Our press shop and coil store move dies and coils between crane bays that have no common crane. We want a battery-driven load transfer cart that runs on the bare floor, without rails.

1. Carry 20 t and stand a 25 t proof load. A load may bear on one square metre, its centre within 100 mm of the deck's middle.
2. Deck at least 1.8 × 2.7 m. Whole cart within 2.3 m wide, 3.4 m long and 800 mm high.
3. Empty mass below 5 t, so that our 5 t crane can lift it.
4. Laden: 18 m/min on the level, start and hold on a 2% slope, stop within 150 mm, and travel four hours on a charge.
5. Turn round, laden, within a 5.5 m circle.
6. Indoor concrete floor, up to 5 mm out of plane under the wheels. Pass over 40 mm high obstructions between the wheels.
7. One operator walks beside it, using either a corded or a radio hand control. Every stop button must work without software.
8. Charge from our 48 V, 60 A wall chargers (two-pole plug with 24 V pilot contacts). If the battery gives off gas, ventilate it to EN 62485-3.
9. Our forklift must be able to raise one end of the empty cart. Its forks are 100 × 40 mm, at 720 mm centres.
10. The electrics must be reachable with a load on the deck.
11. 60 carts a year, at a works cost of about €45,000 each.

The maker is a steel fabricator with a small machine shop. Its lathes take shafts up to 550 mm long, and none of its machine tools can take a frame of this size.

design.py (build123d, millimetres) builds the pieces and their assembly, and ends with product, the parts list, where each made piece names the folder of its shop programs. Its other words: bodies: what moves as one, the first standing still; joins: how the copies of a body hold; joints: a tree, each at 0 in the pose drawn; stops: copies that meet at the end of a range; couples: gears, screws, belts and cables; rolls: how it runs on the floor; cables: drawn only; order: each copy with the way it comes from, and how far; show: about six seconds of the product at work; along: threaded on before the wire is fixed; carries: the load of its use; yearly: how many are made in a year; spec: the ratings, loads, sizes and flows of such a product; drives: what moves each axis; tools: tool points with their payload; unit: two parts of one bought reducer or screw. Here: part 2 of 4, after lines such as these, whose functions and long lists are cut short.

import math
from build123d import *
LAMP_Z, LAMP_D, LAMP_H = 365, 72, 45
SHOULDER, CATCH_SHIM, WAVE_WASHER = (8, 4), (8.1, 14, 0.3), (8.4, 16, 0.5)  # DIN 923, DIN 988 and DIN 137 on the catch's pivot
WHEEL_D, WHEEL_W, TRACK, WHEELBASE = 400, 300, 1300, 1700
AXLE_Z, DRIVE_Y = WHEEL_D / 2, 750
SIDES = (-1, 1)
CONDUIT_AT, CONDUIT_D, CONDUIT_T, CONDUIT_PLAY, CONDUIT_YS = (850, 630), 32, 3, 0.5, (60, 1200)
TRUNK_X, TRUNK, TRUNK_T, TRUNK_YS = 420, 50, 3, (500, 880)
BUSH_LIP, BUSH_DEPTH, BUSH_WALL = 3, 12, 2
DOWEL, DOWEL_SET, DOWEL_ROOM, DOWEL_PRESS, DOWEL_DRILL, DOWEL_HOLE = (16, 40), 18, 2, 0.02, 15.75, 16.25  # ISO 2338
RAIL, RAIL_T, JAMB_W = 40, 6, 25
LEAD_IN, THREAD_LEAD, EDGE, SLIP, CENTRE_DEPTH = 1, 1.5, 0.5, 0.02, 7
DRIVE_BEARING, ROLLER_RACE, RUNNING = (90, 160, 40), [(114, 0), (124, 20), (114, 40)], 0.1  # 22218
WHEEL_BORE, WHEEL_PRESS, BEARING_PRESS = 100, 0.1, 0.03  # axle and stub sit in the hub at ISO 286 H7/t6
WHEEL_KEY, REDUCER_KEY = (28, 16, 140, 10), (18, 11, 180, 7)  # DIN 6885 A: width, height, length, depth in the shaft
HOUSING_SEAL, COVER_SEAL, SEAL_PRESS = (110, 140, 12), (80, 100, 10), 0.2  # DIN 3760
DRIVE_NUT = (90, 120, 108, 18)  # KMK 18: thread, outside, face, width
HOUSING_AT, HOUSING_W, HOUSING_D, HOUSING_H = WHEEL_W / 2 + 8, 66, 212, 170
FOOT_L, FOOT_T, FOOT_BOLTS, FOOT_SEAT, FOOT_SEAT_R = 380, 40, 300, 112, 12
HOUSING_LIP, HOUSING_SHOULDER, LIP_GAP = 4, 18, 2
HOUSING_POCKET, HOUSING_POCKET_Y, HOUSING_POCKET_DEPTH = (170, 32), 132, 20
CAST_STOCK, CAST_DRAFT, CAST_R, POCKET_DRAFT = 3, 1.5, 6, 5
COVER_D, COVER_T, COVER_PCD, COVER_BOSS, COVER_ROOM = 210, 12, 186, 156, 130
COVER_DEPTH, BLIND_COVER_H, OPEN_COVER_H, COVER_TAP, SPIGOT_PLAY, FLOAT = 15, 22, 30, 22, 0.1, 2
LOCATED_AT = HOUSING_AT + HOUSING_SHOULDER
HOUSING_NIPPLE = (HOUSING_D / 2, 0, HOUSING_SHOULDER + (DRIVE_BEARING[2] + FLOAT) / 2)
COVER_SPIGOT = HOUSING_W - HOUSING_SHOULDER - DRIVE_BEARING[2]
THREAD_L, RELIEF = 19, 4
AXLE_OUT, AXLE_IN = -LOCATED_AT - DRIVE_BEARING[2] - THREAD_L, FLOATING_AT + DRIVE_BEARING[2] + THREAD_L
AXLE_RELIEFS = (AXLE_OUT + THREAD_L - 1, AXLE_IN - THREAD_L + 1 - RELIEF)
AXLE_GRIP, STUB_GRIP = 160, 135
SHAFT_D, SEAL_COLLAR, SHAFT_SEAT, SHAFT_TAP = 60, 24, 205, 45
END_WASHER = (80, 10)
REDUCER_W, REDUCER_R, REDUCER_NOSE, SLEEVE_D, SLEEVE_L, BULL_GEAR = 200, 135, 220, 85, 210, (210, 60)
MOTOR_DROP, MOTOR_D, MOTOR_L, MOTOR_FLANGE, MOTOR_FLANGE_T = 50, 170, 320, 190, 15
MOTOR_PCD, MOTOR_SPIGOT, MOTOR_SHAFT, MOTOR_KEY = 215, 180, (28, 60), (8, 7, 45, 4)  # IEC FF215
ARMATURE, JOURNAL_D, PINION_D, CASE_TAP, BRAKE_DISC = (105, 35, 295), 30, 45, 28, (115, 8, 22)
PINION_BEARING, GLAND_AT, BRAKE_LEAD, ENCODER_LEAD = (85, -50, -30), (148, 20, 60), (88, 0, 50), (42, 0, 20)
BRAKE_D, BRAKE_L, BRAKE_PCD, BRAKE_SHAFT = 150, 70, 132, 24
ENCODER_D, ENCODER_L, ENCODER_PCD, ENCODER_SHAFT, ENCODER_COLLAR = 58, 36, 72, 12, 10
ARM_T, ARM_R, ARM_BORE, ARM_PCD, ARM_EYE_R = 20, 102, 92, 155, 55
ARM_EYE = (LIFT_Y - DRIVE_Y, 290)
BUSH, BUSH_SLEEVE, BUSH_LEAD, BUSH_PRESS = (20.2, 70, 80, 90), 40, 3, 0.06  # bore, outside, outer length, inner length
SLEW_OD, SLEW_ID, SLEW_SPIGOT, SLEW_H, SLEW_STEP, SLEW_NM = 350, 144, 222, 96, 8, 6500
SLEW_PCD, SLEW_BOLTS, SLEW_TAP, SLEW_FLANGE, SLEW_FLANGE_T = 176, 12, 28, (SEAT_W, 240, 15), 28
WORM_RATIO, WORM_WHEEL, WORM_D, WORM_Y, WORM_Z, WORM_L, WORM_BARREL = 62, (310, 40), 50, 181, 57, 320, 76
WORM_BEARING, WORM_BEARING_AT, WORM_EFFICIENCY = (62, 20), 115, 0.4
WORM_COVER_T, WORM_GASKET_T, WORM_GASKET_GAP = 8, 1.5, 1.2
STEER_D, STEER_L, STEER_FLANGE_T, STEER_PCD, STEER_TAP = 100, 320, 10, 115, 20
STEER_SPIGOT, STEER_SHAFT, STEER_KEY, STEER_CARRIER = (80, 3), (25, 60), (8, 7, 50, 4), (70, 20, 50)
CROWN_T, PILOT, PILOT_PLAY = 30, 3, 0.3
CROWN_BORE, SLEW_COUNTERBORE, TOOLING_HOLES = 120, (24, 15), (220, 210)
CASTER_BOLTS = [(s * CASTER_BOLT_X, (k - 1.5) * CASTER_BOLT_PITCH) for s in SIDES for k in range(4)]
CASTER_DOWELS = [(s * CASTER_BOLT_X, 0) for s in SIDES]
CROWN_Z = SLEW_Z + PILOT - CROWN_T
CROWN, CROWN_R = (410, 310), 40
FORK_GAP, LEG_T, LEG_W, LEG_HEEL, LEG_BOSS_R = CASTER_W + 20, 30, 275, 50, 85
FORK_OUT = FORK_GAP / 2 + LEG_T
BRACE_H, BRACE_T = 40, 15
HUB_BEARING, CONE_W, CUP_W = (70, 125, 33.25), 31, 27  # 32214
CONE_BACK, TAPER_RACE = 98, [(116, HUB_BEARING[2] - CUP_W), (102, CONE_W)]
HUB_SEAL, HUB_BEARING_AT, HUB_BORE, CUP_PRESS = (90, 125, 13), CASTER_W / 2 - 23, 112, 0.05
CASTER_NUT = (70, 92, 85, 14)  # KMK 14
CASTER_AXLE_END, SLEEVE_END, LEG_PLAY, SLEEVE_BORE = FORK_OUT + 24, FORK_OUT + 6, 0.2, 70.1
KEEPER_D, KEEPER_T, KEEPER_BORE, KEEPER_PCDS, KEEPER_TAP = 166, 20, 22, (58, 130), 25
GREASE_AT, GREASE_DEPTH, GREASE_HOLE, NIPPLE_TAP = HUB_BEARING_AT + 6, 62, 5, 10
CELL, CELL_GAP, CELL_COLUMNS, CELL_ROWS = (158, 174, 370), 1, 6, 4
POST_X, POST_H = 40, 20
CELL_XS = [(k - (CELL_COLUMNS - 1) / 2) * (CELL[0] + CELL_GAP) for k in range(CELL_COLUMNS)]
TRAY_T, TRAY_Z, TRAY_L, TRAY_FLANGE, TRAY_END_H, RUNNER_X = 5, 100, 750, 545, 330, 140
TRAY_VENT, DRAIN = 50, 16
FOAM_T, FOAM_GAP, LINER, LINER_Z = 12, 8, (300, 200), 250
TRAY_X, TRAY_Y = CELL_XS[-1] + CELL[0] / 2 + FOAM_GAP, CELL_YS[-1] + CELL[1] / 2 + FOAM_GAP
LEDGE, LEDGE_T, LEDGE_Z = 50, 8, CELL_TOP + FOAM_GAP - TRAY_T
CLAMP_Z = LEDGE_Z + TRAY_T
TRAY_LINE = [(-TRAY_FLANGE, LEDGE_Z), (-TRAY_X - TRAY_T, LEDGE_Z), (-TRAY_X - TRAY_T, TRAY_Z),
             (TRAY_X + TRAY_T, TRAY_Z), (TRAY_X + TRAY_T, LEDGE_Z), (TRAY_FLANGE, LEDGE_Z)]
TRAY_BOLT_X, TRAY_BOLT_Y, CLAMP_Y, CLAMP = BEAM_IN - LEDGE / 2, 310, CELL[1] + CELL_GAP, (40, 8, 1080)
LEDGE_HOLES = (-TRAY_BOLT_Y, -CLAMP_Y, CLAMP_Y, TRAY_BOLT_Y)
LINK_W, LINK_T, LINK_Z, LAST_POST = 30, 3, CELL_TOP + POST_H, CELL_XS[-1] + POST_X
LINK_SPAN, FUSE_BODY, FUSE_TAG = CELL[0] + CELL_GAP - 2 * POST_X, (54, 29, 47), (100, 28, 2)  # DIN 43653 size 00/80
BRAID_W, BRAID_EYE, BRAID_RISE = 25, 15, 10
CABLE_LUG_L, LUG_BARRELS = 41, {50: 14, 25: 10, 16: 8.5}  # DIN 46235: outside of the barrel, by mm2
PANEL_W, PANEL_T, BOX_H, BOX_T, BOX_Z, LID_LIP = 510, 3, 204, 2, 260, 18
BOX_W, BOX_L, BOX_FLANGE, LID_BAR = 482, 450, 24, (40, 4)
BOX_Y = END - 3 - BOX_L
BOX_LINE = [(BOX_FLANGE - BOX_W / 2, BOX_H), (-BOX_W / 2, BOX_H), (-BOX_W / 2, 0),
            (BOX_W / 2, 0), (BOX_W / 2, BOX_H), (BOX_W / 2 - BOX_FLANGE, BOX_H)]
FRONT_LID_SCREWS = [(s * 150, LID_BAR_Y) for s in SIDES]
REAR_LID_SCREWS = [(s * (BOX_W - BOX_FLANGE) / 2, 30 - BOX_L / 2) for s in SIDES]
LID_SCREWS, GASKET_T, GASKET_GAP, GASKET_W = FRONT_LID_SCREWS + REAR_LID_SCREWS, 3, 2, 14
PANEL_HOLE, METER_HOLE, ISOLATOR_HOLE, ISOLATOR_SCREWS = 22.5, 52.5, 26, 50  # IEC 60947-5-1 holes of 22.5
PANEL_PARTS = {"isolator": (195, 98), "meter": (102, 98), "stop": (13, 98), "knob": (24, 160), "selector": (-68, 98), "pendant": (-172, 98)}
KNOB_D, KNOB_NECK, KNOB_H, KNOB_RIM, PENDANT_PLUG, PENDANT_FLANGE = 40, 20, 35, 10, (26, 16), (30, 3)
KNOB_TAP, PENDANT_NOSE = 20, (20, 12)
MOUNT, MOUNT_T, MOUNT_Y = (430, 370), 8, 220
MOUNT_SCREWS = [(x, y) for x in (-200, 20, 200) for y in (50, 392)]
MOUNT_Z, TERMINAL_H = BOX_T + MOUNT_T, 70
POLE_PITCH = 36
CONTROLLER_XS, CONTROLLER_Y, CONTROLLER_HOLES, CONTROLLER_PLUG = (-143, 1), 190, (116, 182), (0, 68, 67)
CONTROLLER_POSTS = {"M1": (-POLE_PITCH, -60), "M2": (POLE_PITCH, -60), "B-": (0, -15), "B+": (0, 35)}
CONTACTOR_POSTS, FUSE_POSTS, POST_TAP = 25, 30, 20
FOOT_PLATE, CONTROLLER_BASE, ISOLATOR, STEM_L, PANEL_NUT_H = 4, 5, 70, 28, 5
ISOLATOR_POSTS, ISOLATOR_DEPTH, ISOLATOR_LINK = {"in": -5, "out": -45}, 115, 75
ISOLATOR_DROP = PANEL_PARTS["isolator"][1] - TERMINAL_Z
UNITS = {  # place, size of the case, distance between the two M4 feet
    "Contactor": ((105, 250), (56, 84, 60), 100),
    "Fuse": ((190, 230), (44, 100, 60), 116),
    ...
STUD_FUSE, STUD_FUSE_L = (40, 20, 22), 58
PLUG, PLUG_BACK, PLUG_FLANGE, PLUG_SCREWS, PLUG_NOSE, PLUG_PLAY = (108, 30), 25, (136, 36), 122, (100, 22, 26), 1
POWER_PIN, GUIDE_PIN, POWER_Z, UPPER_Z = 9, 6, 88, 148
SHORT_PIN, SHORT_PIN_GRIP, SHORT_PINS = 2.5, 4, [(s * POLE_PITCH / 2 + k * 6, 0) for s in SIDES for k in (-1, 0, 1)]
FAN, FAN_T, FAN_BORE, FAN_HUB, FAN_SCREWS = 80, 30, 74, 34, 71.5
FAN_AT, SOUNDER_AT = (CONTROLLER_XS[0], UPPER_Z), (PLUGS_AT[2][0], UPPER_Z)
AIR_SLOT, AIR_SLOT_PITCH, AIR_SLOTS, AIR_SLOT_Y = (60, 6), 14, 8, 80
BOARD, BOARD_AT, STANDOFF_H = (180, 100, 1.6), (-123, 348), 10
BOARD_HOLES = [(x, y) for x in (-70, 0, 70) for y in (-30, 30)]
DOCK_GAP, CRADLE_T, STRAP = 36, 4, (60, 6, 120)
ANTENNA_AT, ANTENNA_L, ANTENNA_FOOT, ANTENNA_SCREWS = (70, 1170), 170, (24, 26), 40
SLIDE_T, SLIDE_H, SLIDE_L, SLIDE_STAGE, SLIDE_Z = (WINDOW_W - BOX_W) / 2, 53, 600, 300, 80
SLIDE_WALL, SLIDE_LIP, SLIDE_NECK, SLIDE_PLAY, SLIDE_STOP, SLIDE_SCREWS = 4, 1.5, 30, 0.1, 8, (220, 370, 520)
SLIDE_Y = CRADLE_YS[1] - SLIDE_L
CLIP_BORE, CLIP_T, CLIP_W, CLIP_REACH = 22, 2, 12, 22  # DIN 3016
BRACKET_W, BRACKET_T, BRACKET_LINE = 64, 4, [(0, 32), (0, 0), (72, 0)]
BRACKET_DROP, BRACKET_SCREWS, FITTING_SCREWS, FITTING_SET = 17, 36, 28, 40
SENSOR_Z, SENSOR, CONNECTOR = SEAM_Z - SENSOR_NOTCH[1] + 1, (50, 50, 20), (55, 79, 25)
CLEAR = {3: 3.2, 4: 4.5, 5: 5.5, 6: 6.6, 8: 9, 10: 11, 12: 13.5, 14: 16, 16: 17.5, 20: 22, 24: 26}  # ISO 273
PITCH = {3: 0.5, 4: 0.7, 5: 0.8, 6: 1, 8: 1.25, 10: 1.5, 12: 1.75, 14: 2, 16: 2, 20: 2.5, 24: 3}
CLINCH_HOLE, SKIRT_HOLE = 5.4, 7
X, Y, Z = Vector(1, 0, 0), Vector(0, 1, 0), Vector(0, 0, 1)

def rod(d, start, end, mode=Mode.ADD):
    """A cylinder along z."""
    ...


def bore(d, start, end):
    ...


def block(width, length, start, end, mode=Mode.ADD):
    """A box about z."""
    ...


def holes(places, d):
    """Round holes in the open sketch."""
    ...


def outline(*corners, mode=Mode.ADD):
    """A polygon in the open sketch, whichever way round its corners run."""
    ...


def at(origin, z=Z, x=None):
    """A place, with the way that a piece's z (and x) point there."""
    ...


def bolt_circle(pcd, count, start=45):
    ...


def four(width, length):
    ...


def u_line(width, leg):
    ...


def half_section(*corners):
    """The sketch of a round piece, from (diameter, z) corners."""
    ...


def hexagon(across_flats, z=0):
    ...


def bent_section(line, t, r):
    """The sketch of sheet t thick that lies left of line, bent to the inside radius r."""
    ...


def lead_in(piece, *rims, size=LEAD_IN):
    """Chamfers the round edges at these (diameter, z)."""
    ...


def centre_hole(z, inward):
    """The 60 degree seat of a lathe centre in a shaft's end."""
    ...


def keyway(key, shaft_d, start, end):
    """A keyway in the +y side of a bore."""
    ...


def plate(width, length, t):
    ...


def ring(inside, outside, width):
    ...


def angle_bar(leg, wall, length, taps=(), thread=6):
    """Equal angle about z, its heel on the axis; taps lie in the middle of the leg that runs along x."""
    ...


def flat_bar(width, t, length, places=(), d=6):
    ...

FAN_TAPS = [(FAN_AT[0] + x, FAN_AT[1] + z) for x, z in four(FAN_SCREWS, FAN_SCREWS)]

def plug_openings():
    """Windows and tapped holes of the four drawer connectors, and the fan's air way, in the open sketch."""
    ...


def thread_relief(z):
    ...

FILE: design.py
def make_axle_stub():
    # The outer journal, which carries no torque, is pressed into the hub by itself: a through axle is too long for the lathe
    seat, _, width = DRIVE_BEARING
    root = STUB_GRIP - WHEEL_W / 2
    with BuildPart() as stub:
        rod(WHEEL_BORE + WHEEL_PRESS, -WHEEL_W / 2, root)
        rod(HOUSING_SEAL[0], -LOCATED_AT, -WHEEL_W / 2)
        rod(seat + BEARING_PRESS, -LOCATED_AT - width, -LOCATED_AT)
        rod(DRIVE_NUT[0], AXLE_OUT, -LOCATED_AT - width)  # M90 x 2
        thread_relief(AXLE_RELIEFS[0])
        lead_in(stub, (WHEEL_BORE, root), (HOUSING_SEAL[0], -LOCATED_AT))
        lead_in(stub, (seat, AXLE_OUT), size=THREAD_LEAD)
    return stub.part


def make_end_washer():
    return ring(CLEAR[20], *END_WASHER)


def housing_outline():
    """The sketch of the bearing housing as cast, at its parting."""
    under = HOUSING_H - FOOT_T - CAST_STOCK
    with BuildSketch(Plane.XY.offset(HOUSING_W / 2)) as cast:
        Circle(HOUSING_D / 2)
        Rectangle(HOUSING_D, under, align=(Align.CENTER, Align.MIN))
        with Locations((0, HOUSING_H - FOOT_T / 2)):
            Rectangle(FOOT_L + 2 * CAST_STOCK, FOOT_T + 2 * CAST_STOCK)
        fillet(cast.vertices().filter_by_position(Axis.Y, under - 1, 2 * HOUSING_H), CAST_R)
    return cast.sketch


def housing_pocket(side):
    """The cast hollow in one face of the housing."""
    floor = Plane((0, HOUSING_POCKET_Y, HOUSING_W / 2 + side * (HOUSING_W / 2 - HOUSING_POCKET_DEPTH)), x_dir=X, z_dir=Z * side)
    with BuildPart() as pocket:
        with BuildSketch(floor):
            SlotOverall(*HOUSING_POCKET)
        extrude(amount=HOUSING_W / 2, taper=-POCKET_DRAFT)
        fillet(pocket.faces().sort_by(Axis(floor.origin, floor.z_dir))[0].edges(), CAST_R)
    return pocket.part


def make_bearing_housing():
    with BuildPart() as housing:
        extrude(housing_outline(), HOUSING_W / 2, both=True, taper=CAST_DRAFT)
        for s in SIDES:
            add(housing_pocket(s), mode=Mode.SUBTRACT)
        block(FOOT_L, 2 * HOUSING_H, 0, HOUSING_W, Mode.INTERSECT)
        with BuildSketch():  # seats of the bolt heads
            with Locations(*[(s * (FOOT_SEAT + FOOT_L / 4), HOUSING_H - 2 * FOOT_T) for s in SIDES]):
                RectangleRounded(FOOT_L / 2, 2 * FOOT_T, FOOT_SEAT_R)
        extrude(amount=HOUSING_W, mode=Mode.SUBTRACT)
        bore(HOUSING_SEAL[0] + 2 * LIP_GAP, 0, HOUSING_W)
        bore(HOUSING_SEAL[1], HOUSING_LIP, HOUSING_W)
        bore(DRIVE_BEARING[1], HOUSING_SHOULDER, HOUSING_W)
        lead_in(housing, (DRIVE_BEARING[1], HOUSING_W), (HOUSING_SEAL[1], HOUSING_SHOULDER))
        with Locations(*bolt_circle(COVER_PCD, 4)):
            bore(10, HOUSING_W - COVER_TAP, HOUSING_W)
            bore(10 - PITCH[10], HOUSING_W - COVER_TAP - 3 * PITCH[10], HOUSING_W)
        with Locations(*[at((s * FOOT_BOLTS / 2, HOUSING_H, HOUSING_W / 2), Y) for s in SIDES]):
            bore(CLEAR[24], -FOOT_T, 0)
        with Locations(at((0, HOUSING_H, HOUSING_W / 2), Y)):
            bore(DOWEL[0] - DOWEL_PRESS, -DOWEL_SET, 0)
            bore(DOWEL_DRILL, -DOWEL_SET - DOWEL_ROOM, 0)
        with Locations(at(HOUSING_NIPPLE, X)):  # M10 x 1, into the grease groove of the bearing
            bore(10, -NIPPLE_TAP, 0)
            bore(9, -NIPPLE_TAP - 3, 0)
            bore(GREASE_HOLE, -HOUSING_D / 2, 0)
    return housing.part


def cover_blank(spigot, height):
    with BuildPart() as cover:
        rod(DRIVE_BEARING[1] - SPIGOT_PLAY, -spigot, 0)
        rod(COVER_D, 0, COVER_T)
        rod(COVER_BOSS, COVER_T, height)
        bore(COVER_ROOM, -spigot, COVER_DEPTH)
        lead_in(cover, (DRIVE_BEARING[1], -spigot), (COVER_D, COVER_T), (COVER_BOSS, height))
        with Locations(*bolt_circle(COVER_PCD, 4)):
            bore(CLEAR[10], 0, COVER_T)
    return cover.part


def make_blind_cover():
    # Its spigot locates the outer bearing
    return cover_blank(COVER_SPIGOT, BLIND_COVER_H)


def make_open_cover():
    # Its shorter spigot lets the inner bearing float
    with BuildPart() as cover:
        add(cover_blank(COVER_SPIGOT - 2 * FLOAT, OPEN_COVER_H))
        bore(COVER_SEAL[1], COVER_DEPTH, COVER_DEPTH + LEAD_IN + COVER_SEAL[2])
        bore(COVER_SEAL[0] + 2 * LIP_GAP, COVER_DEPTH, OPEN_COVER_H)
        lead_in(cover, (COVER_SEAL[1], COVER_DEPTH))
    return cover.part


def make_torque_arm():
    with BuildPart() as arm:
        with BuildSketch() as side:
            Circle(ARM_R)
            SlotCenterPoint(Vector(ARM_EYE) / 2, ARM_EYE, 2 * ARM_EYE_R)
            fillet(side.vertices().filter_by_position(Axis.Y, 1, ARM_R), ARM_EYE_R)
            holes([(0, 0)], ARM_BORE)
            holes([ARM_EYE], BUSH[1])
            holes(bolt_circle(ARM_PCD, 4), CLEAR[16])
        extrude(amount=ARM_T)
        lead_in(arm, (BUSH[1], ARM_T))
    return arm.part


# ======== Caster

def make_fork_crown():
    with BuildPart() as crown:
        with BuildSketch():
            RectangleRounded(*CROWN, CROWN_R)
            holes([(0, 0)], CROWN_BORE)
            holes(four(*TOOLING_HOLES), CLEAR[5])
        extrude(amount=CROWN_T)
        bore(SLEW_SPIGOT + PILOT_PLAY, CROWN_T - PILOT, CROWN_T)
        lead_in(crown, (SLEW_SPIGOT, CROWN_T), size=EDGE)
        with Locations(*[at((x, y, 0), -Z) for x, y in bolt_circle(SLEW_PCD, SLEW_BOLTS)]):
            CounterBoreHole(CLEAR[14] / 2, SLEW_COUNTERBORE[0] / 2, SLEW_COUNTERBORE[1])
    return crown.part


AXLE_BOLTS, LEG_BOLTS = bolt_circle(KEEPER_PCDS[0], 4), bolt_circle(KEEPER_PCDS[1], 4, 0)


def make_fork_leg():
    top, half = CROWN_Z - AXLE_Z, LEG_W / 2
    heel = top - LEG_HEEL
    tangent = math.atan2(heel, half) - math.acos(LEG_BOSS_R / math.hypot(half, heel))
    x, y = LEG_BOSS_R * math.cos(tangent), LEG_BOSS_R * math.sin(tangent)
    with BuildPart() as leg:
        with BuildSketch():
            with BuildLine():
                Polyline((x, y), (half, heel), (half, top), (-half, top), (-half, heel), (-x, y))
                ThreePointArc((-x, y), (0, -LEG_BOSS_R), (x, y))
            make_face()
            holes([(0, 0)], HUB_SEAL[0])
            holes(LEG_BOLTS, 12)
        extrude(amount=LEG_T)
        lead_in(leg, (HUB_SEAL[0], 0), (HUB_SEAL[0], LEG_T))
    return leg.part


def make_fork_brace():
    return plate(FORK_GAP, BRACE_H, BRACE_T)


def make_caster_axle():
    collar = HUB_SEAL[0]
    with BuildPart() as axle:
        rod(collar - LEG_PLAY, -FORK_OUT, -HUB_BEARING_AT)
        rod(HUB_BEARING[0] - SLIP, -HUB_BEARING_AT, FORK_OUT - RELIEF)
        rod(CASTER_NUT[0] - RELIEF, FORK_OUT - RELIEF, FORK_OUT)
        rod(CASTER_NUT[0], FORK_OUT, CASTER_AXLE_END)  # M70 x 2
        lead_in(axle, (collar, -FORK_OUT), (collar, -HUB_BEARING_AT))
        lead_in(axle, (CASTER_NUT[0], CASTER_AXLE_END), size=THREAD_LEAD)
        centre_hole(CASTER_AXLE_END, -1)
        with Locations(*AXLE_BOLTS):
            bore(12, -FORK_OUT, KEEPER_TAP - FORK_OUT)
            bore(12 - PITCH[12], -FORK_OUT, KEEPER_TAP + 3 * PITCH[12] - FORK_OUT)
        bore(10, -FORK_OUT, NIPPLE_TAP - FORK_OUT)  # M10 x 1 for the nipple
        bore(9, -FORK_OUT, GREASE_DEPTH - FORK_OUT)
        with Locations(at((0, 0, -GREASE_AT), Y)):
            bore(GREASE_HOLE, 0, collar)
    return axle.part


def make_axle_sleeve():
    length = SLEEVE_END - HUB_BEARING_AT
    with BuildPart() as sleeve:
        rod(HUB_SEAL[0] - LEG_PLAY, 0, length)
        bore(SLEEVE_BORE, 0, length)
        lead_in(sleeve, *[(d, z) for d in (HUB_SEAL[0], HUB_BEARING[0]) for z in (0, length)])
    return sleeve.part


def make_keeper():
    # Bolted to the axle's end and to the leg, it takes the wheel's side thrust both ways: 97 MPa in a skid of 56 kN
    with BuildPart() as keeper:
        with BuildSketch():
            Circle(KEEPER_D / 2)
            holes([(0, 0)], KEEPER_BORE)
            holes(AXLE_BOLTS + LEG_BOLTS, CLEAR[12])
        extrude(amount=KEEPER_T)
    return keeper.part


def worm_flange():
    """The sketch of what is screwed to an end of the worm's barrel."""
    with BuildSketch() as flange:
        RectangleRounded(STEER_D, STEER_D, 5)
        holes(bolt_circle(STEER_PCD, 4), CLEAR[8])
    return flange.sketch


def make_worm_cover():
    with BuildPart() as cover:
        extrude(worm_flange(), WORM_COVER_T)
    return cover.part


def make_worm_gasket():
    # Squeezed by a fifth under the cover
    with BuildPart() as gasket:
        extrude(worm_flange(), WORM_GASKET_T)
        bore(STEER_SPIGOT[0], 0, WORM_GASKET_T)
    return gasket.part


# ======== Battery

def make_battery_tray():
    with BuildPart() as tray:
        extrude(bent_section(TRAY_LINE, TRAY_T, TRAY_T), TRAY_L / 2, both=True)
        with Locations(*[(s * TRAY_BOLT_X, y) for s in SIDES for y in LEDGE_HOLES]):
            bore(CLEAR[10] + 1, LEDGE_Z, CLAMP_Z)
        with GridLocations(4 * (CELL[0] + CELL_GAP), 2 * CLAMP_Y, 2, 2):  # drains
            bore(DRAIN, TRAY_Z, TRAY_Z + TRAY_T)
    return tray.part


def make_tray_end():
    with BuildPart() as wall:
        with BuildSketch() as face:
            Rectangle(2 * TRAY_X, TRAY_END_H, align=(Align.CENTER, Align.MIN))
            fillet(face.vertices().group_by(Axis.Y)[0], TRAY_T + 1)
            holes([(x, TRAY_END_H - TRAY_VENT) for x in CELL_XS], TRAY_VENT)
        extrude(amount=TRAY_T)
    return wall.part


def make_tray_runner():
    return angle_bar(RAIL, RAIL_T, TRAY_L)


def make_cell_clamp():
    return flat_bar(*CLAMP, [CLAMP[2] / 2 + s * TRAY_BOLT_X for s in SIDES], CLEAR[10])


def make_tray_liner():
    # Closed-cell foam, squeezed from 12 to 8 like the clamps' pads: both take up the scatter of the cells' sizes
    return plate(*LINER, FOAM_T)


def make_clamp_pad():
    return plate(2 * (TRAY_X - FOAM_T), CLAMP[0], FOAM_T)


def copper_bar(places, bolt):
    with BuildPart() as bar:
        with BuildSketch():
            with Locations(((places[0] + places[-1]) / 2, 0)):
                SlotCenterToCenter(places[-1] - places[0], LINK_W)
            holes([(x, 0) for x in places], CLEAR[bolt])
        extrude(amount=LINK_T)
    return bar.part


def make_isolator_link():
    return copper_bar([0, ISOLATOR_LINK], 8)


def make_plus_bar():
    return copper_bar([*CONTROLLER_XS, UNITS["Contactor"][0][0]], 8)


def make_minus_bar():
    return copper_bar(CONTROLLER_XS, 8)


# ======== Control box

def make_box_body():
    with BuildPart() as body:
        extrude(bent_section(BOX_LINE, BOX_T, BOX_T), BOX_L / 2 - PANEL_T, both=True)
        with Locations(*REAR_LID_SCREWS):
            bore(CLINCH_HOLE, BOX_H - BOX_T, BOX_H)
        with Locations(*[(x, y - BOX_L / 2) for x, y in MOUNT_SCREWS]):
            bore(CLEAR[4], 0, BOX_T)
        with BuildSketch(Plane.YZ):
            with Locations(*[(SLIDE_Y + y - BOX_Y - BOX_L / 2, SLIDE_Z) for y in SLIDE_SCREWS]):
                Circle(CLEAR[6] / 2)
            with Locations((AIR_SLOT_Y, UPPER_Z)), GridLocations(AIR_SLOT_PITCH, 0, AIR_SLOTS, 1):  # the fan's air leaves here
                SlotOverall(*AIR_SLOT, rotation=90)
        extrude(amount=BOX_W, both=True, mode=Mode.SUBTRACT)
    return body.part


def make_control_panel():
    sizes = {"isolator": ISOLATOR_HOLE, "meter": METER_HOLE, "knob": CLEAR[10]}
    with BuildPart() as panel:
        with BuildSketch():
            RectangleRounded(PANEL_W, BOX_H, BOX_T, align=(Align.CENTER, Align.MIN))
            for name, place in PANEL_PARTS.items():
                holes([place], sizes.get(name, PANEL_HOLE))
            with Locations(PANEL_PARTS["isolator"]):
                holes([(0, s * ISOLATOR_SCREWS / 2) for s in SIDES], CLEAR[4])
        extrude(amount=PANEL_T)
    return panel.part


def make_box_back():
    # Carries the drawer's plugs, the fan and the sounder
    with BuildPart() as back:
        with BuildSketch():
            RectangleRounded(BOX_W, BOX_H, 2 * BOX_T, align=(Align.CENTER, Align.MIN))
            plug_openings()
            holes(FAN_TAPS, 4)
            holes([SOUNDER_AT], PANEL_HOLE)
        extrude(amount=PANEL_T)
    return back.part


def make_lid_bar():
    # Behind the panel's top edge, tapped for the lid's front screws
    length = BOX_W - 2 * BOX_FLANGE
    return flat_bar(*LID_BAR, length, [length / 2 + x for x, _ in FRONT_LID_SCREWS], 4)


LID_LINE = u_line(BOX_L + 2 * BOX_T + 1, LID_LIP)


def make_box_lid():
    with BuildPart() as lid:
        extrude(bent_section(LID_LINE, BOX_T, BOX_T), PANEL_W / 2, both=True)
        with Locations(*[(y, x) for x, y in LID_SCREWS]):
            bore(CLEAR[4], 0, BOX_T)
    return lid.part

def make_lid_gasket():
    # Closed-cell foam, squeezed from 3 to 2 under the lid
    with BuildPart() as gasket:
        with BuildSketch():
            Rectangle(BOX_W, BOX_L - BOX_T)
            with Locations((0, (GASKET_W - LID_BAR[0]) / 2)):
                RectangleRounded(BOX_W - 2 * BOX_FLANGE, BOX_L - GASKET_W - LID_BAR[0], GASKET_T, mode=Mode.SUBTRACT)
            holes(LID_SCREWS, CLEAR[4])
        extrude(amount=GASKET_T)
    return gasket.part


UNIT_FEET = [(x, y + s * span / 2) for (x, y), _, span in UNITS.values() for s in SIDES]
CONTROLLER_FEET = [(x + dx, CONTROLLER_Y + dy) for x in CONTROLLER_XS for dx, dy in four(*CONTROLLER_HOLES)]
BOARD_FEET = [(BOARD_AT[0] + x, BOARD_AT[1] + y) for x, y in BOARD_HOLES]


def make_mounting_plate():
    # Carries the electrics, and spreads the controllers' heat into the fan's air and the box's floor
    with BuildPart() as mount:
        with BuildSketch():
            with Locations((0, MOUNT_Y)):
                RectangleRounded(*MOUNT, MOUNT_T)
            holes(CONTROLLER_FEET, 6)
            holes(UNIT_FEET + MOUNT_SCREWS, 4)
            holes(BOARD_FEET, 3)
        extrude(amount=MOUNT_T)
    return mount.part


def make_logic_board():
    # Reads the controls, commands traction and steering, and switches brakes, contactor and alarms
    with BuildPart() as board:
        with BuildSketch():
            Rectangle(*BOARD[:2])
            holes(BOARD_HOLES, CLEAR[3])
        extrude(amount=BOARD[2])
    return board.part


def make_bracket():
    # Holds a sensor or the charging connector behind a skirt
    with BuildPart() as bracket:
        extrude(bent_section(BRACKET_LINE, BRACKET_T, BRACKET_T), BRACKET_W / 2, both=True)
        with Locations((FITTING_SET, 0)), GridLocations(0, FITTING_SCREWS, 1, 2):
            bore(4, 0, BRACKET_T)
        with Locations(at((0, 0, BRACKET_DROP), X)), GridLocations(BRACKET_SCREWS, 0, 2, 1):
            bore(4, 0, BRACKET_T)
    return bracket.part


# ======== Bought: bearings, seals, keys and nuts

# Each bearing is drawn as two rings that meet along the rollers' path
def make_roller_inner():
    inside, _, width = DRIVE_BEARING
    with BuildPart() as inner:
        revolve(half_section((inside, 0), *ROLLER_RACE, (inside, width)), Axis.Z)
    return inner.part


def make_roller_outer():
    _, outside, width = DRIVE_BEARING
    with BuildPart() as outer:
        revolve(half_section((outside, 0), *[(d + RUNNING, z) for d, z in ROLLER_RACE], (outside, width)), Axis.Z)
    return outer.part


def make_bearing_cone():
    with BuildPart() as cone:
        revolve(half_section((HUB_BEARING[0], 0), (CONE_BACK, 0), *TAPER_RACE, (HUB_BEARING[0], CONE_W)), Axis.Z)
    return cone.part


def make_bearing_cup():
    _, outside, width = HUB_BEARING
    race = [(d + RUNNING, z) for d, z in TAPER_RACE]
    with BuildPart() as cup:
        revolve(half_section((outside, width - CUP_W), *race, (race[-1][0], width), (outside, width)), Axis.Z)
    return cup.part


def make_slewing_inner():
    # The output ring of a slewing drive, with its worm wheel; teeth and balls are left out
    with BuildPart() as inner:
        rod(SLEW_SPIGOT, 0, SLEW_H - SLEW_STEP)
        rod(WORM_WHEEL[0], WORM_Z - WORM_WHEEL[1] / 2, WORM_Z + WORM_WHEEL[1] / 2)
        bore(SLEW_ID, 0, SLEW_H)
        with Locations(*bolt_circle(SLEW_PCD, SLEW_BOLTS)):
            bore(14, 0, SLEW_TAP)
    return inner.part


WORM_ENDS = [at((s * WORM_L / 2, WORM_Y, WORM_Z), X * s) for s in SIDES]


def make_slewing_outer():
    # The drive's housing; the motor closes one end of the worm's barrel, and a cover the other
    with BuildPart() as outer:
        rod(SLEW_OD, SLEW_STEP, SLEW_H - SLEW_FLANGE_T)
        with BuildSketch(Plane.XY.offset(SLEW_H - SLEW_FLANGE_T)):
            RectangleRounded(*SLEW_FLANGE)
            Circle(SLEW_OD / 2)
            holes([(0, 0)], SLEW_ID)
            holes(CASTER_BOLTS, CLEAR[20])
        extrude(amount=SLEW_FLANGE_T)
        with Locations(at((0, WORM_Y, WORM_Z), X)):
            rod(WORM_BARREL, -WORM_L / 2, WORM_L / 2)
        with Locations(*WORM_ENDS):
            block(STEER_D, STEER_D, -STEER_TAP - 4, 0)
            bore(STEER_SPIGOT[0], -STEER_SPIGOT[1] - 1, 0)
            with Locations(*bolt_circle(STEER_PCD, 4)):
                bore(8, -STEER_TAP, 0)
        with Locations(at((0, WORM_Y, WORM_Z), X)):
            bore(WORM_D + 4, -WORM_L / 2, WORM_L / 2)
            for s in SIDES:
                bore(WORM_BEARING[0] + RUNNING, s * (WORM_BEARING_AT - RUNNING), s * (WORM_BEARING_AT + WORM_BEARING[1] + RUNNING))
        bore(SLEW_SPIGOT + RUNNING, 0, SLEW_H - SLEW_STEP + 1)
        bore(WORM_WHEEL[0] + 4, WORM_Z - (WORM_WHEEL[1] + RUNNING) / 2, WORM_Z + (WORM_WHEEL[1] + RUNNING) / 2)
        with Locations(*CASTER_DOWELS):
            bore(DOWEL[0] - DOWEL_PRESS, SLEW_H - DOWEL_SET, SLEW_H)
        with Locations(at((0, -SLEW_OD / 2, WORM_Z), -Y)):  # grease nipple
            rod(8, -1, 14)
    return outer.part


def make_steering_worm():
    with BuildPart() as worm:
        rod(WORM_D, STEER_SPIGOT[1] + 2 - WORM_L, -STEER_SPIGOT[1] - 2)
        with Locations((0, 0, -WORM_L / 2)):
            for s in SIDES:
                rod(WORM_BEARING[0], s * WORM_BEARING_AT, s * (WORM_BEARING_AT + WORM_BEARING[1]))
        bore(STEER_SHAFT[0], -STEER_SHAFT[1] - 2, 0)
        keyway(STEER_KEY, STEER_SHAFT[0], -STEER_SHAFT[1] - 2, 0)
    return worm.part


def make_steering_motor():
    # Planetary gear, motor, driver and absolute encoder in one case, with its sockets at the rear end
    with BuildPart() as motor:
        extrude(worm_flange(), STEER_FLANGE_T)
        rod(STEER_SPIGOT[0] - 2 * SLIP, -STEER_SPIGOT[1], 0)
        rod(STEER_D - 2, STEER_FLANGE_T, STEER_L - 12)
        with GridLocations(36, 0, 2, 1):
            block(24, 48, STEER_L - 12, STEER_L)
        bore(STEER_SHAFT[0] + RUNNING, -STEER_SPIGOT[1], STEER_CARRIER[1])
        bore(STEER_CARRIER[0] + RUNNING, STEER_CARRIER[1] - RUNNING, STEER_CARRIER[2] + RUNNING)
    return motor.part


def make_steering_shaft():
    width, height, length, depth = STEER_KEY
    with BuildPart() as shaft:
        rod(STEER_SHAFT[0] - SLIP, -STEER_SHAFT[1], STEER_CARRIER[1])
        rod(*STEER_CARRIER)
        with Locations((0, (STEER_SHAFT[0] + height) / 2 - depth, 4 - STEER_SHAFT[1])):
            block(width, height, 0, length)
    return shaft.part


def make_lip_seal(inside, outside, width):
    with BuildPart() as seal:
        revolve(half_section((outside + SEAL_PRESS, 0), (outside + SEAL_PRESS, width), (outside - 4, width), (outside - 4, 2),
                             (inside + 8, 2), (inside + 6, width - 2), (inside, width - 2), (inside, width - 4), (inside + 3, 0)), Axis.Z)
    return seal.part


def make_slotted_nut(thread, outside, face, width):
    with BuildPart() as nut:
        revolve(half_section((thread, 0), (face, 0), (outside, 3), (outside, width), (thread, width)), Axis.Z)
        with PolarLocations(outside / 2, 4):
            block(8, 10, 0, width, Mode.SUBTRACT)
    return nut.part


def make_key(key):
    with BuildPart() as piece:
        with BuildSketch():
            SlotOverall(key[2], key[0])
        extrude(amount=key[1])
    return piece.part


def make_torque_bush():
    # The rubber bears 1.8 MPa at rated torque and 2.7 at peak
    # Rubber between two steel sleeves, drawn as one solid
    inside, outside, short, long = BUSH
    with BuildPart() as bush:
        rod(outside + BUSH_PRESS, -short / 2, short / 2)
        rod(BUSH_SLEEVE, -long / 2, long / 2)
        lead_in(bush, *[(BUSH_SLEEVE, s * long / 2) for s in SIDES], size=BUSH_LEAD)
        bore(inside, -long / 2, long / 2)
    return bush.part


def make_grease_nipple():
    with BuildPart() as nipple:
        extrude(hexagon(11), 4)
        rod(10, -6, 0)
        rod(6.5, 4, 11)
    return nipple.part


# ======== Bought: gearmotor

def make_reducer_case():
    half = REDUCER_W / 2
    with BuildPart() as case:
        with BuildSketch(Plane.YZ) as side:
            outline((-REDUCER_R, -REDUCER_R), (REDUCER_NOSE - 20, -REDUCER_R), (REDUCER_NOSE - 20, 35), (90, REDUCER_R), (-REDUCER_R, REDUCER_R))
            fillet(side.vertices().group_by(Axis.X)[0], 110)
        extrude(amount=half - 12, both=True)
        with Locations(at((0, 0, 0), X)):
            rod(2 * ARM_R, -half, half)
        with Locations(at((0, REDUCER_NOSE, -MOTOR_DROP), Y)):
            block(MOTOR_FLANGE, MOTOR_FLANGE, -30, 0)
            bore(MOTOR_SPIGOT, -5, 0)
            bore(PINION_D + RUNNING, -REDUCER_NOSE, 0)
            bore(PINION_BEARING[0] + RUNNING, PINION_BEARING[1] - RUNNING, PINION_BEARING[2] + RUNNING)
            with Locations(*bolt_circle(MOTOR_PCD, 4)):
                bore(12, -CASE_TAP, 0)
        with Locations(at((0, 0, 0), X)):
            bore(SLEEVE_D + RUNNING, -half, half)
            bore(BULL_GEAR[0] + 10, -BULL_GEAR[1] / 2 - RUNNING, BULL_GEAR[1] / 2 + RUNNING)
            with Locations(*bolt_circle(ARM_PCD, 4)):
                for s in SIDES:
                    bore(16, s * half, s * (half - CASE_TAP))
        extrude(hexagon(22, REDUCER_R), 14)  # oil filler with breather
    return case.part


def make_reducer_output():
    with BuildPart() as output:
        rod(SLEEVE_D, -SLEEVE_L / 2, SLEEVE_L / 2)
        rod(BULL_GEAR[0], -BULL_GEAR[1] / 2, BULL_GEAR[1] / 2)
        bore(SHAFT_D, -SLEEVE_L / 2, SLEEVE_L / 2)
        keyway(REDUCER_KEY, SHAFT_D, -SLEEVE_L / 2, SLEEVE_L / 2)
    return output.part


def make_reducer_input():
    mesh = math.sqrt((BULL_GEAR[0] / 2) ** 2 - (MOTOR_DROP - PINION_D / 2) ** 2)
    with BuildPart() as pinion:
        rod(PINION_D, mesh + EDGE - REDUCER_NOSE, -8)
        rod(*PINION_BEARING)
        bore(MOTOR_SHAFT[0], -MOTOR_SHAFT[1] - 2, 0)
        keyway(MOTOR_KEY, MOTOR_SHAFT[0], -MOTOR_SHAFT[1] - 2, 0)
    return pinion.part


def make_motor_frame():
    with BuildPart() as frame:
        with BuildSketch():
            RectangleRounded(MOTOR_FLANGE, MOTOR_FLANGE, 20)
            holes(bolt_circle(MOTOR_PCD, 4), CLEAR[12])
        extrude(amount=MOTOR_FLANGE_T)
        rod(MOTOR_SPIGOT - 0.04, -4, 0)
        rod(MOTOR_D, MOTOR_FLANGE_T, MOTOR_L)
        rod(MOTOR_D + 4, MOTOR_L - 75, MOTOR_L - 25)  # brush cover
        with Locations((MOTOR_D / 2 + 12, 0)):  # terminal box
            block(66, 90, 40, 150)
        with Locations(*[at((GLAND_AT[0], s * GLAND_AT[1], GLAND_AT[2]), X) for s in SIDES]):
            rod(22, -20, 0)
        bore(ARMATURE[0] + 2, ARMATURE[1] - RUNNING, ARMATURE[2] + RUNNING)
        bore(JOURNAL_D + RUNNING, -4, MOTOR_L)
        with Locations(*bolt_circle(BRAKE_PCD, 3, 60)):
            bore(6, MOTOR_L - 14, MOTOR_L)
    return frame.part


def make_motor_armature():
    with BuildPart() as armature:
        rod(MOTOR_SHAFT[0] - SLIP, -MOTOR_SHAFT[1], 0)
        rod(JOURNAL_D, 0, MOTOR_L)
        rod(*ARMATURE)
        rod(BRAKE_SHAFT - SLIP, MOTOR_L, MOTOR_L + 40)
        rod(ENCODER_SHAFT, MOTOR_L, MOTOR_L + BRAKE_L + ENCODER_L + ENCODER_COLLAR)
        with Locations((0, MOTOR_SHAFT[0] / 2 - 0.5)):
            block(*MOTOR_KEY[:2], 5 - MOTOR_SHAFT[1], -10)
        with Locations((0, BRAKE_SHAFT / 2 - 0.5)):
            block(*MOTOR_KEY[:2], MOTOR_L + 5, MOTOR_L + 30)
    return armature.part


def make_brake_magnet():
    with BuildPart() as brake:
        rod(BRAKE_D, 0, BRAKE_L)
        with Locations(at((0, 0, BRAKE_LEAD[2]), X)):
            rod(14, 0, BRAKE_LEAD[0])
            rod(10, -BRAKE_D, 0)  # hand release
            rod(22, -BRAKE_D - 25, -BRAKE_D)
        bore(BRAKE_DISC[0] + 4, BRAKE_DISC[1] - RUNNING, BRAKE_DISC[2] + RUNNING)
        bore(40, 0, BRAKE_L)
        with Locations(*bolt_circle(BRAKE_PCD, 3, 60)):
            bore(CLEAR[6], 0, BRAKE_L)
        with Locations(*bolt_circle(ENCODER_PCD, 2, 90)):
            bore(4, BRAKE_L - 10, BRAKE_L)
    return brake.part


def make_brake_disc():
    with BuildPart() as disc:
        rod(*BRAKE_DISC)
        bore(BRAKE_SHAFT, *BRAKE_DISC[1:])
        keyway(MOTOR_KEY, BRAKE_SHAFT, *BRAKE_DISC[1:])
    return disc.part


def make_encoder_case():
    with BuildPart() as case:
        with BuildSketch():
            SlotOverall(ENCODER_PCD + 14, 14, rotation=90)
            holes(bolt_circle(ENCODER_PCD, 2, 90), CLEAR[4])
        extrude(amount=FOOT_PLATE)
        rod(ENCODER_D, 0, ENCODER_L)
        with Locations(at((0, 0, ENCODER_LEAD[2]), X)):
            rod(12, 0, ENCODER_LEAD[0])
        bore(2 * ENCODER_SHAFT + RUNNING, 0, ENCODER_L)
    return case.part


def make_encoder_hub():
    with BuildPart() as hub:
        add(ring(ENCODER_SHAFT, 2 * ENCODER_SHAFT, ENCODER_L + ENCODER_COLLAR))
        with Locations(at((0, 0, ENCODER_L + ENCODER_COLLAR / 2), X)):
            bore(4, 0, ENCODER_SHAFT)
    return hub.part


# ======== Bought: electrics

def terminal_posts(places, base, top, thread):
    with Locations(*places):
        rod(2.4 * thread, base, top)
        bore(thread, top - POST_TAP, top)


def make_cell():
    # Sealed 2 V cell
    with BuildPart() as cell:
        block(*CELL[:2], 0, CELL[2])
        chamfer(cell.edges().group_by(Axis.Z)[0], 4)
        terminal_posts([(s * POST_X, 0) for s in SIDES], CELL[2], CELL[2] + POST_H, 10)
        with Locations((0, 45)):  # valve
            rod(28, CELL[2], CELL[2] + 10)
    return cell.part


def make_battery_fuse():
    # Takes the place of the last link, and so guards the cables to the control box
    with BuildPart() as fuse:
        with BuildSketch():
            Rectangle(*FUSE_TAG[:2])
            holes([(s * LINK_SPAN / 2, 0) for s in SIDES], CLEAR[10])
        extrude(amount=FUSE_TAG[2])
        block(*FUSE_BODY[:2], 0, FUSE_BODY[2])
    return fuse.part


def make_post_bolt():
    # Its head is moulded over with plastic
    with BuildPart() as bolt:
        extrude(hexagon(22), 14)
        rod(10, -POST_TAP, 0)
    return bolt.part


def make_braid(span):
    # Its bow gives with the cells, so that the posts carry no load
    ramp = BRAID_EYE + 1.5 * BRAID_RISE
    line = [(-BRAID_EYE, 0), (BRAID_EYE + LINK_T, 0), (ramp, BRAID_RISE), (span - ramp, BRAID_RISE), (span - BRAID_EYE - LINK_T, 0), (span + BRAID_EYE, 0)]
    with BuildPart() as braid:
        extrude(bent_section(line, LINK_T, LINK_T), BRAID_W / 2, both=True)
        with Locations((0, 0), (span, 0)):
            bore(CLEAR[10], 0, LINK_T)
    return braid.part


def lug_palm(bolt):
    with BuildSketch() as palm:
        with Locations((5, 0)):
            SlotOverall(32, 22)
        holes([(0, 0)], bolt + 0.5)
    return palm.sketch


def make_cable_lug(bolt, section):
    # Crimped on its cable
    with BuildPart() as lug:
        extrude(lug_palm(bolt), LINK_T)
        with Locations(at((0, 0, LUG_BARRELS[section] / 2 + 0.5), X)):
            rod(LUG_BARRELS[section], 16, CABLE_LUG_L)
    return lug.part


def make_stud_fuse():
    # Lies under a terminal bolt like a lug, so that its branch is guarded from the very start
    with BuildPart() as fuse:
        extrude(lug_palm(8), LINK_T)
        with Locations((STUD_FUSE_L - STUD_FUSE[0] / 2, 0)):
            block(*STUD_FUSE[:2], 0.5, STUD_FUSE[2])
    return fuse.part


def make_motor_controller():
    # Cased on an aluminium base
    with BuildPart() as controller:
        with BuildSketch():
            RectangleRounded(140, 200, 8)
            holes(four(*CONTROLLER_HOLES), CLEAR[6])
        extrude(amount=CONTROLLER_BASE)
        with BuildSketch():
            RectangleRounded(130, 164, 10)
        extrude(amount=55)
        terminal_posts(CONTROLLER_POSTS.values(), 55, TERMINAL_H, 8)
        with Locations(CONTROLLER_PLUG[:2]):
            block(40, 14, 55, CONTROLLER_PLUG[2])
    return controller.part


def make_unit(name, posts=0):
    # A cased unit on two feet, with two M8 posts if it carries the traction current
    _, (width, length, height), span = UNITS[name]
    with BuildPart() as unit:
        with BuildSketch():
            RectangleRounded(width, length, 4)
        extrude(amount=height)
        with BuildSketch():
            RectangleRounded(24, span + 14, 4)
            holes([(0, s * span / 2) for s in SIDES], CLEAR[4])
        extrude(amount=FOOT_PLATE)
        if posts:
            terminal_posts([(0, s * posts) for s in SIDES], height, TERMINAL_H, 8)
    return unit.part


ISOLATOR_TERMINALS = {name: at((x, ISOLATOR_DROP, -ISOLATOR_DEPTH), -Y) for name, x in ISOLATOR_POSTS.items()}


def make_isolator():
    with BuildPart() as isolator:
        block(ISOLATOR, ISOLATOR, -PANEL_T - ISOLATOR, -PANEL_T)
        with Locations((sum(ISOLATOR_POSTS.values()) / 2, ISOLATOR_DROP + 17)):  # shelf with two M8 terminals
            block(ISOLATOR, 18, -ISOLATOR_DEPTH - 15, 20 - ISOLATOR)
        with Locations(*ISOLATOR_TERMINALS.values()):
            terminal_posts([(0, 0)], -10, 0, 8)
        rod(ISOLATOR_HOLE - 1, -PANEL_T, 18)
        rod(8, 18, 30)
        with GridLocations(0, ISOLATOR_SCREWS, 1, 2):
            bore(4, -12, -PANEL_T)
    return isolator.part


def make_isolator_knob():
    # This knob, the stop button and the selector move as sold, and have no joints here
    with BuildPart() as knob:
        revolve(half_section((0, 18), (24, 18), (24, 42), (54, 48), (54, 66), (0, 66)), Axis.Z)
        fillet(knob.edges().filter_by(GeomType.CIRCLE).sort_by(Axis.Z)[-1], 9)
        bore(8, 18, 34)
    return knob.part


def panel_stem():
    # The M22 barrel of a fitting, behind its panel
    rod(22, -14, 0)
    rod(19, -STEM_L, -14)


def make_stop_button():
    with BuildPart() as button:
        revolve(half_section((0, 0), (29, 0), (29, 12), (22, 12), (22, 18), (40, 21), (40, 33), (0, 33)), Axis.Z)
        fillet(button.edges().filter_by(GeomType.CIRCLE).sort_by(Axis.Z)[-1], 5)
        panel_stem()
    return button.part


def make_selector():
    with BuildPart() as selector:
        rod(29, 0, 10)
        with BuildSketch(Plane.XY.offset(10)):
            SlotOverall(30, 8, rotation=45)
        extrude(amount=18)
        panel_stem()
    return selector.part


def make_pull_knob():
    with BuildPart() as knob:
        revolve(half_section((0, 0), (KNOB_NECK, 0), (KNOB_D, KNOB_H - KNOB_RIM), (KNOB_D, KNOB_H), (0, KNOB_H)), Axis.Z)
        fillet(knob.edges().filter_by(GeomType.CIRCLE).sort_by(Axis.Z)[-2:], KNOB_RIM / 2)
        bore(10, 0, KNOB_TAP)
    return knob.part


def make_pendant_socket():
    # Its contacts and those of the bridging plug are left out
    with BuildPart() as socket:
        rod(PENDANT_FLANGE[0], 0, PENDANT_FLANGE[1])
        rod(PENDANT_NOSE[0], 0, PENDANT_NOSE[1])
        panel_stem()
    return socket.part


def make_bridging_plug():
    # Takes the pendant's place, and leads the stop loop on to the receiver
    with BuildPart() as plug:
        rod(PENDANT_PLUG[0], PENDANT_FLANGE[1], PENDANT_PLUG[1])
        fillet(plug.edges().sort_by(Axis.Z)[-1], 2)
        bore(PENDANT_NOSE[0], 0, PENDANT_NOSE[1] + PLUG_PLAY)
    return plug.part


def make_antenna():
    # A quarter-wave whip that hangs from the cradle toward the open underside
    with BuildPart() as antenna:
        with BuildSketch():
            SlotCenterToCenter(ANTENNA_SCREWS, 14, rotation=90)
            holes([(0, s * ANTENNA_SCREWS / 2) for s in SIDES], CLEAR[4])
        extrude(amount=FOOT_PLATE)
        rod(ANTENNA_FOOT[0], 0, ANTENNA_FOOT[1])
        rod(8, 0, ANTENNA_L)
    return antenna.part


def make_round_fitting(d, height, edge):
    with BuildPart() as fitting:
        rod(d, 0, height)
        fillet(fitting.edges().sort_by(Axis.Z)[-1], edge)
        rod(d + 4, 0, 3)
        panel_stem()
    return fitting.part


def make_side_lamp():
    with BuildPart() as lamp:
        revolve(half_section((0, 0), (LAMP_D, 0), (LAMP_D, 14), (LAMP_D - 4, 14), (LAMP_D - 10, LAMP_H), (0, LAMP_H)), Axis.Z)
        fillet(lamp.edges().filter_by(GeomType.CIRCLE).sort_by(Axis.Z)[-1], 8)
        panel_stem()
    return lamp.part


def make_meter():
    with BuildPart() as meter:
        rod(58, 0, 6)
        bore(46, 4, 6)
        rod(52, -14, 0)
        rod(48, -STEM_L, -14)
    return meter.part


def make_sensor():
    width, length, height = SENSOR
    with BuildPart() as sensor:
        with BuildSketch():
            with Locations((8 + length / 2, 0)):
                RectangleRounded(length, width, 3)
            holes([(FITTING_SET, s * FITTING_SCREWS / 2) for s in SIDES], CLEAR[4])
        extrude(amount=height)
        with Locations(at((8, 0, height / 2), -X)), GridLocations(20, 0, 2, 1):  # lenses
            rod(14, 0, 3)
    return sensor.part


def make_charging_connector():
    width, length, height = CONNECTOR
    with BuildPart() as connector:
        with BuildSketch():
            with Locations((8 + length / 2, 0)):
                RectangleRounded(length, width, 2)
            holes([(FITTING_SET, s * FITTING_SCREWS / 2) for s in SIDES], CLEAR[4])
        extrude(amount=height)
        with Locations(at((8, 0, height / 2), X)), GridLocations(26, 0, 2, 1):  # the two poles
            block(20, 17, 0, 24, Mode.SUBTRACT)
            block(12, 3, 5, 24)
    return connector.part


def make_conduit_bush():
    # Keeps the leads off the tube's cut edge
    with BuildPart() as bush:
        rod(CONDUIT_D, -BUSH_LIP, 0)
        rod(CONDUIT_D - 2 * CONDUIT_T + SEAL_PRESS, 0, BUSH_DEPTH)
        bore(CONDUIT_D - 2 * (CONDUIT_T + BUSH_WALL), -BUSH_LIP, BUSH_DEPTH)
    return bush.part


def make_trunk_bush():
    # Keeps the battery cables off the tube's cut edge
    inside = TRUNK - 2 * TRUNK_T
    with BuildPart() as bush:
        with BuildSketch():
            RectangleRounded(inside + SEAL_PRESS, inside + SEAL_PRESS, TRUNK_T)
        extrude(amount=BUSH_DEPTH)
        block(TRUNK - BUSH_WALL, TRUNK - BUSH_WALL, -BUSH_LIP, 0)
        block(inside - 2 * BUSH_WALL, inside - 2 * BUSH_WALL, -BUSH_LIP, BUSH_DEPTH, Mode.SUBTRACT)
    return bush.part


def make_cable_clip():
    # Rubber-lined
    with BuildPart() as clip:
        with Locations((CLIP_REACH / 2 - CLIP_W / 4, 0)):
            block(CLIP_REACH + CLIP_W / 2, CLIP_W, 0, CLIP_T)
        bore(CLEAR[4], 0, CLIP_T)
        with Locations(at((CLIP_REACH, 0, CLIP_BORE / 2 + CLIP_T + EDGE), Y)):
            rod(CLIP_BORE + 2 * CLIP_T, -CLIP_W / 2, CLIP_W / 2)
            bore(CLIP_BORE, -CLIP_W / 2, CLIP_W / 2)
    return clip.part


# ======== Bought: the drawer's connectors, fan and slides

def connector_shell(height):
    with BuildPart() as shell:
        with BuildSketch(Plane.XY.offset(-PLUG_BACK)):
            RectangleRounded(*PLUG, 2)
        extrude(amount=PLUG_BACK + height)
        with BuildSketch():
            RectangleRounded(*PLUG_FLANGE, 3)
            holes([(s * PLUG_SCREWS / 2, 0) for s in SIDES], CLEAR[4])
        extrude(amount=FOOT_PLATE)
    return shell.part


def make_drawer_plug(pin):
    # Its crimped contacts snap in from behind; all four connectors together part at 135 N
    with BuildPart() as plug:
        add(connector_shell(FOOT_PLATE))
        block(*PLUG_NOSE[:2], 0, PLUG_NOSE[2])
        chamfer(plug.edges().group_by(Axis.Z)[-1], 3)
        with GridLocations(POLE_PITCH, 0, 3, 1):
            bore(pin + RUNNING, FOOT_PLATE, PLUG_NOSE[2])
    return plug.part


def make_drawer_socket(pin):
    # Its shrouded contacts float by 2 each way, and find the plug
    mouth, floor = DOCK_GAP - FOOT_PLATE - PLUG_PLAY, DOCK_GAP - PLUG_NOSE[2] - PLUG_PLAY
    with BuildPart() as socket:
        add(connector_shell(mouth))
        block(PLUG_NOSE[0] + 2 * PLUG_PLAY, PLUG_NOSE[1] + 2 * PLUG_PLAY, floor, mouth, Mode.SUBTRACT)
        with GridLocations(POLE_PITCH, 0, 3, 1):
            rod(pin, floor, mouth - FOOT_PLATE)
    return socket.part


def make_signal_plug():
    # Only the guide pins and the interlock's contacts are drawn
    with BuildPart() as plug:
        add(make_drawer_plug(GUIDE_PIN))
        with Locations(*SHORT_PINS):
            bore(SHORT_PIN + RUNNING, FOOT_PLATE, PLUG_NOSE[2])
    return plug.part


def make_signal_socket():
    # The short pins carry the stop loop and the charger's pilot: they drop contactor and charge relay 13 before the power pins part
    nose = DOCK_GAP - PLUG_NOSE[2]
    with BuildPart() as socket:
        add(make_drawer_socket(GUIDE_PIN))
        with Locations(*SHORT_PINS):
            rod(SHORT_PIN, nose - PLUG_PLAY, nose + SHORT_PIN_GRIP)
    return socket.part


def make_fan():
    # Warms its 50 m3/h by 17 K at full power; the blades and the filter mat are left out
    with BuildPart() as fan:
        with BuildSketch():
            RectangleRounded(FAN, FAN, 4)
            holes([(0, 0)], FAN_BORE)
            holes(four(FAN_SCREWS, FAN_SCREWS), CLEAR[4])
        extrude(amount=FAN_T)
        rod(FAN_HUB, 0, FAN_T - 5)
        with PolarLocations(0, 2, 0, 180):
            block(FAN - 2, 4, 0, 4)
    return fan.part


SLIDE_STOP_AT = SLIDE_L - 2 * SLIDE_STOP


def slide_member(level, play=0, mode=Mode.ADD):
    """The body of the rail (0), the middle member (1) or the runner (2)."""
    near, far = 1 + level * (SLIDE_LIP + SLIDE_PLAY), SLIDE_T - level * (SLIDE_WALL + SLIDE_PLAY)
    with Locations(((near + far) / 2, 0)):
        block(far - near + 2 * play, SLIDE_H - 2 * (SLIDE_T - far - play), 0, SLIDE_L, mode)


def slide_track(level):
    """The room for the next member, with the stop for both ends of its travel."""
    slide_member(level + 1, SLIDE_PLAY, Mode.SUBTRACT)
    block(SLIDE_T, SLIDE_NECK + 2, 0, SLIDE_L, Mode.SUBTRACT)
    with Locations((SLIDE_T - (level + 1) * SLIDE_WALL, 0, SLIDE_STOP_AT)):
        block(2 * SLIDE_LIP, 2 * SLIDE_STOP, 0, SLIDE_STOP)


def slide_groove(level):
    with Locations((SLIDE_T - level * SLIDE_WALL, 0, SLIDE_STOP_AT)):
        block(SLIDE_WALL, 2 * SLIDE_STOP + 2, -SLIDE_STAGE, SLIDE_STOP, Mode.SUBTRACT)


def make_slide_rail():
    # The balls between the three members, and the latch that locks them drawn out, are left out
    with BuildPart() as rail:
        slide_member(0)
        chamfer(rail.edges().group_by(Axis.Z)[0], LEAD_IN)
        slide_track(0)
        with Locations(*[at((SLIDE_T, 0, z), X) for z in SLIDE_SCREWS]):
            bore(6, -SLIDE_WALL, 0)
    return rail.part


def make_slide_middle():
    with BuildPart() as middle:
        slide_member(1)
        slide_track(1)
        slide_groove(1)
    return middle.part


def make_slide_runner():
    with BuildPart() as runner:
        slide_member(2)
        with Locations((SLIDE_T / 4, 0)):
            block(SLIDE_T / 2, SLIDE_NECK, 0, SLIDE_L)
        slide_groove(2)
        with Locations(*[at((0, 0, z), X) for z in SLIDE_SCREWS]):
            bore(6, 0, 2 * SLIDE_WALL)
    return runner.part


# ======== Bought: fasteners

HEX_HEADS = {8: (13, 5.3), 10: (16, 6.4), 12: (18, 7.5), 16: (24, 10), 20: (30, 12.5), 24: (36, 15)}  # ISO 4017
CAP_HEADS = {3: (5.5, 2.5), 4: (7, 3), 6: (10, 5), 8: (13, 6), 10: (16, 8), 12: (18, 10), 14: (21, 12), 20: (30, 17)}  # ISO 4762
BUTTON_HEADS = {4: (7.6, 2.2, 2.5), 6: (10.5, 3.3, 4)}  # ISO 7380


def make_hex_bolt(d, length):
    with BuildPart() as bolt:
        extrude(hexagon(HEX_HEADS[d][0]), HEX_HEADS[d][1])
        rod(d, -length, 0)
    return bolt.part


def make_cap_screw(d, length):
    with BuildPart() as screw:
        rod(CAP_HEADS[d][0], 0, d)
        rod(d, -length, 0)
        extrude(hexagon(CAP_HEADS[d][1], d / 2), d, mode=Mode.SUBTRACT)
    return screw.part


def make_button_screw(d, length):
    head, height, key = BUTTON_HEADS[d]
    with BuildPart() as screw:
        rod(head, 0, height)
        fillet(screw.edges().sort_by(Axis.Z)[-1], 0.8 * height)
        rod(d, -length, 0)
        extrude(hexagon(key, height / 3), height, mode=Mode.SUBTRACT)
    return screw.part


def make_sunk_screw(d, length):
    with BuildPart() as screw:
        revolve(half_section((0, 0), (2.24 * d, 0), (d, -0.62 * d), (d, -length), (0, -length)), Axis.Z)  # ISO 10642
        extrude(hexagon(d / 2 + 1), -d / 2, mode=Mode.SUBTRACT)
    return screw.part


def make_shoulder_screw():
    with BuildPart() as screw:
        rod(6, -9, 0)
        rod(SHOULDER[0], 0, SHOULDER[1])
        with Locations((0, 0, SHOULDER[1])):  # DIN 923 M6
            rod(13, 0, 3.1)
            block(13, 1.6, 1.6, 3.1, Mode.SUBTRACT)
    return screw.part


def make_set_screw(d, length):
    with BuildPart() as screw:
        rod(d, -length, 0)
        chamfer(screw.edges().sort_by(Axis.Z)[0], d / 6)
        extrude(hexagon(d / 2), -d / 2, mode=Mode.SUBTRACT)
    return screw.part


def make_dowel(d, length):
    with BuildPart() as dowel:
        rod(d, 0, length)
        chamfer(dowel.edges().filter_by(GeomType.CIRCLE), d / 16)
    return dowel.part


def make_nut(d, across_flats, height):
    with BuildPart() as nut:
        extrude(hexagon(across_flats), height)
        bore(d, 0, height)
    return nut.part


def make_lock_nut():
    with BuildPart() as nut:
        add(make_nut(20, 30, 18))
        revolve(half_section((20, 18), (28, 18), (24, 24), (20, 24)), Axis.Z)
    return nut.part


def make_clinch_nut():
    with BuildPart() as nut:
        rod(7.9, 0, 2)
        rod(CLINCH_HOLE, -0.9, 0)
        bore(4, -0.9, 2)
    return nut.part


def make_standoff():
    with BuildPart() as standoff:
        extrude(hexagon(5.5), STANDOFF_H)
        rod(3, -5, 0)
        bore(3, STANDOFF_H - 7, STANDOFF_H)
    return standoff.part


# ======== Places

def up(z):
    return Pos(0, 0, z)


HALF_TURNS, BOTH_WAYS = (Rot(0, 0, 180), Rot(0, 0, 0)), (Rot(0, 180, 0), Rot(0, 0, 0))
BEAM_XS = [s * TRACK / 2 for s in SIDES]
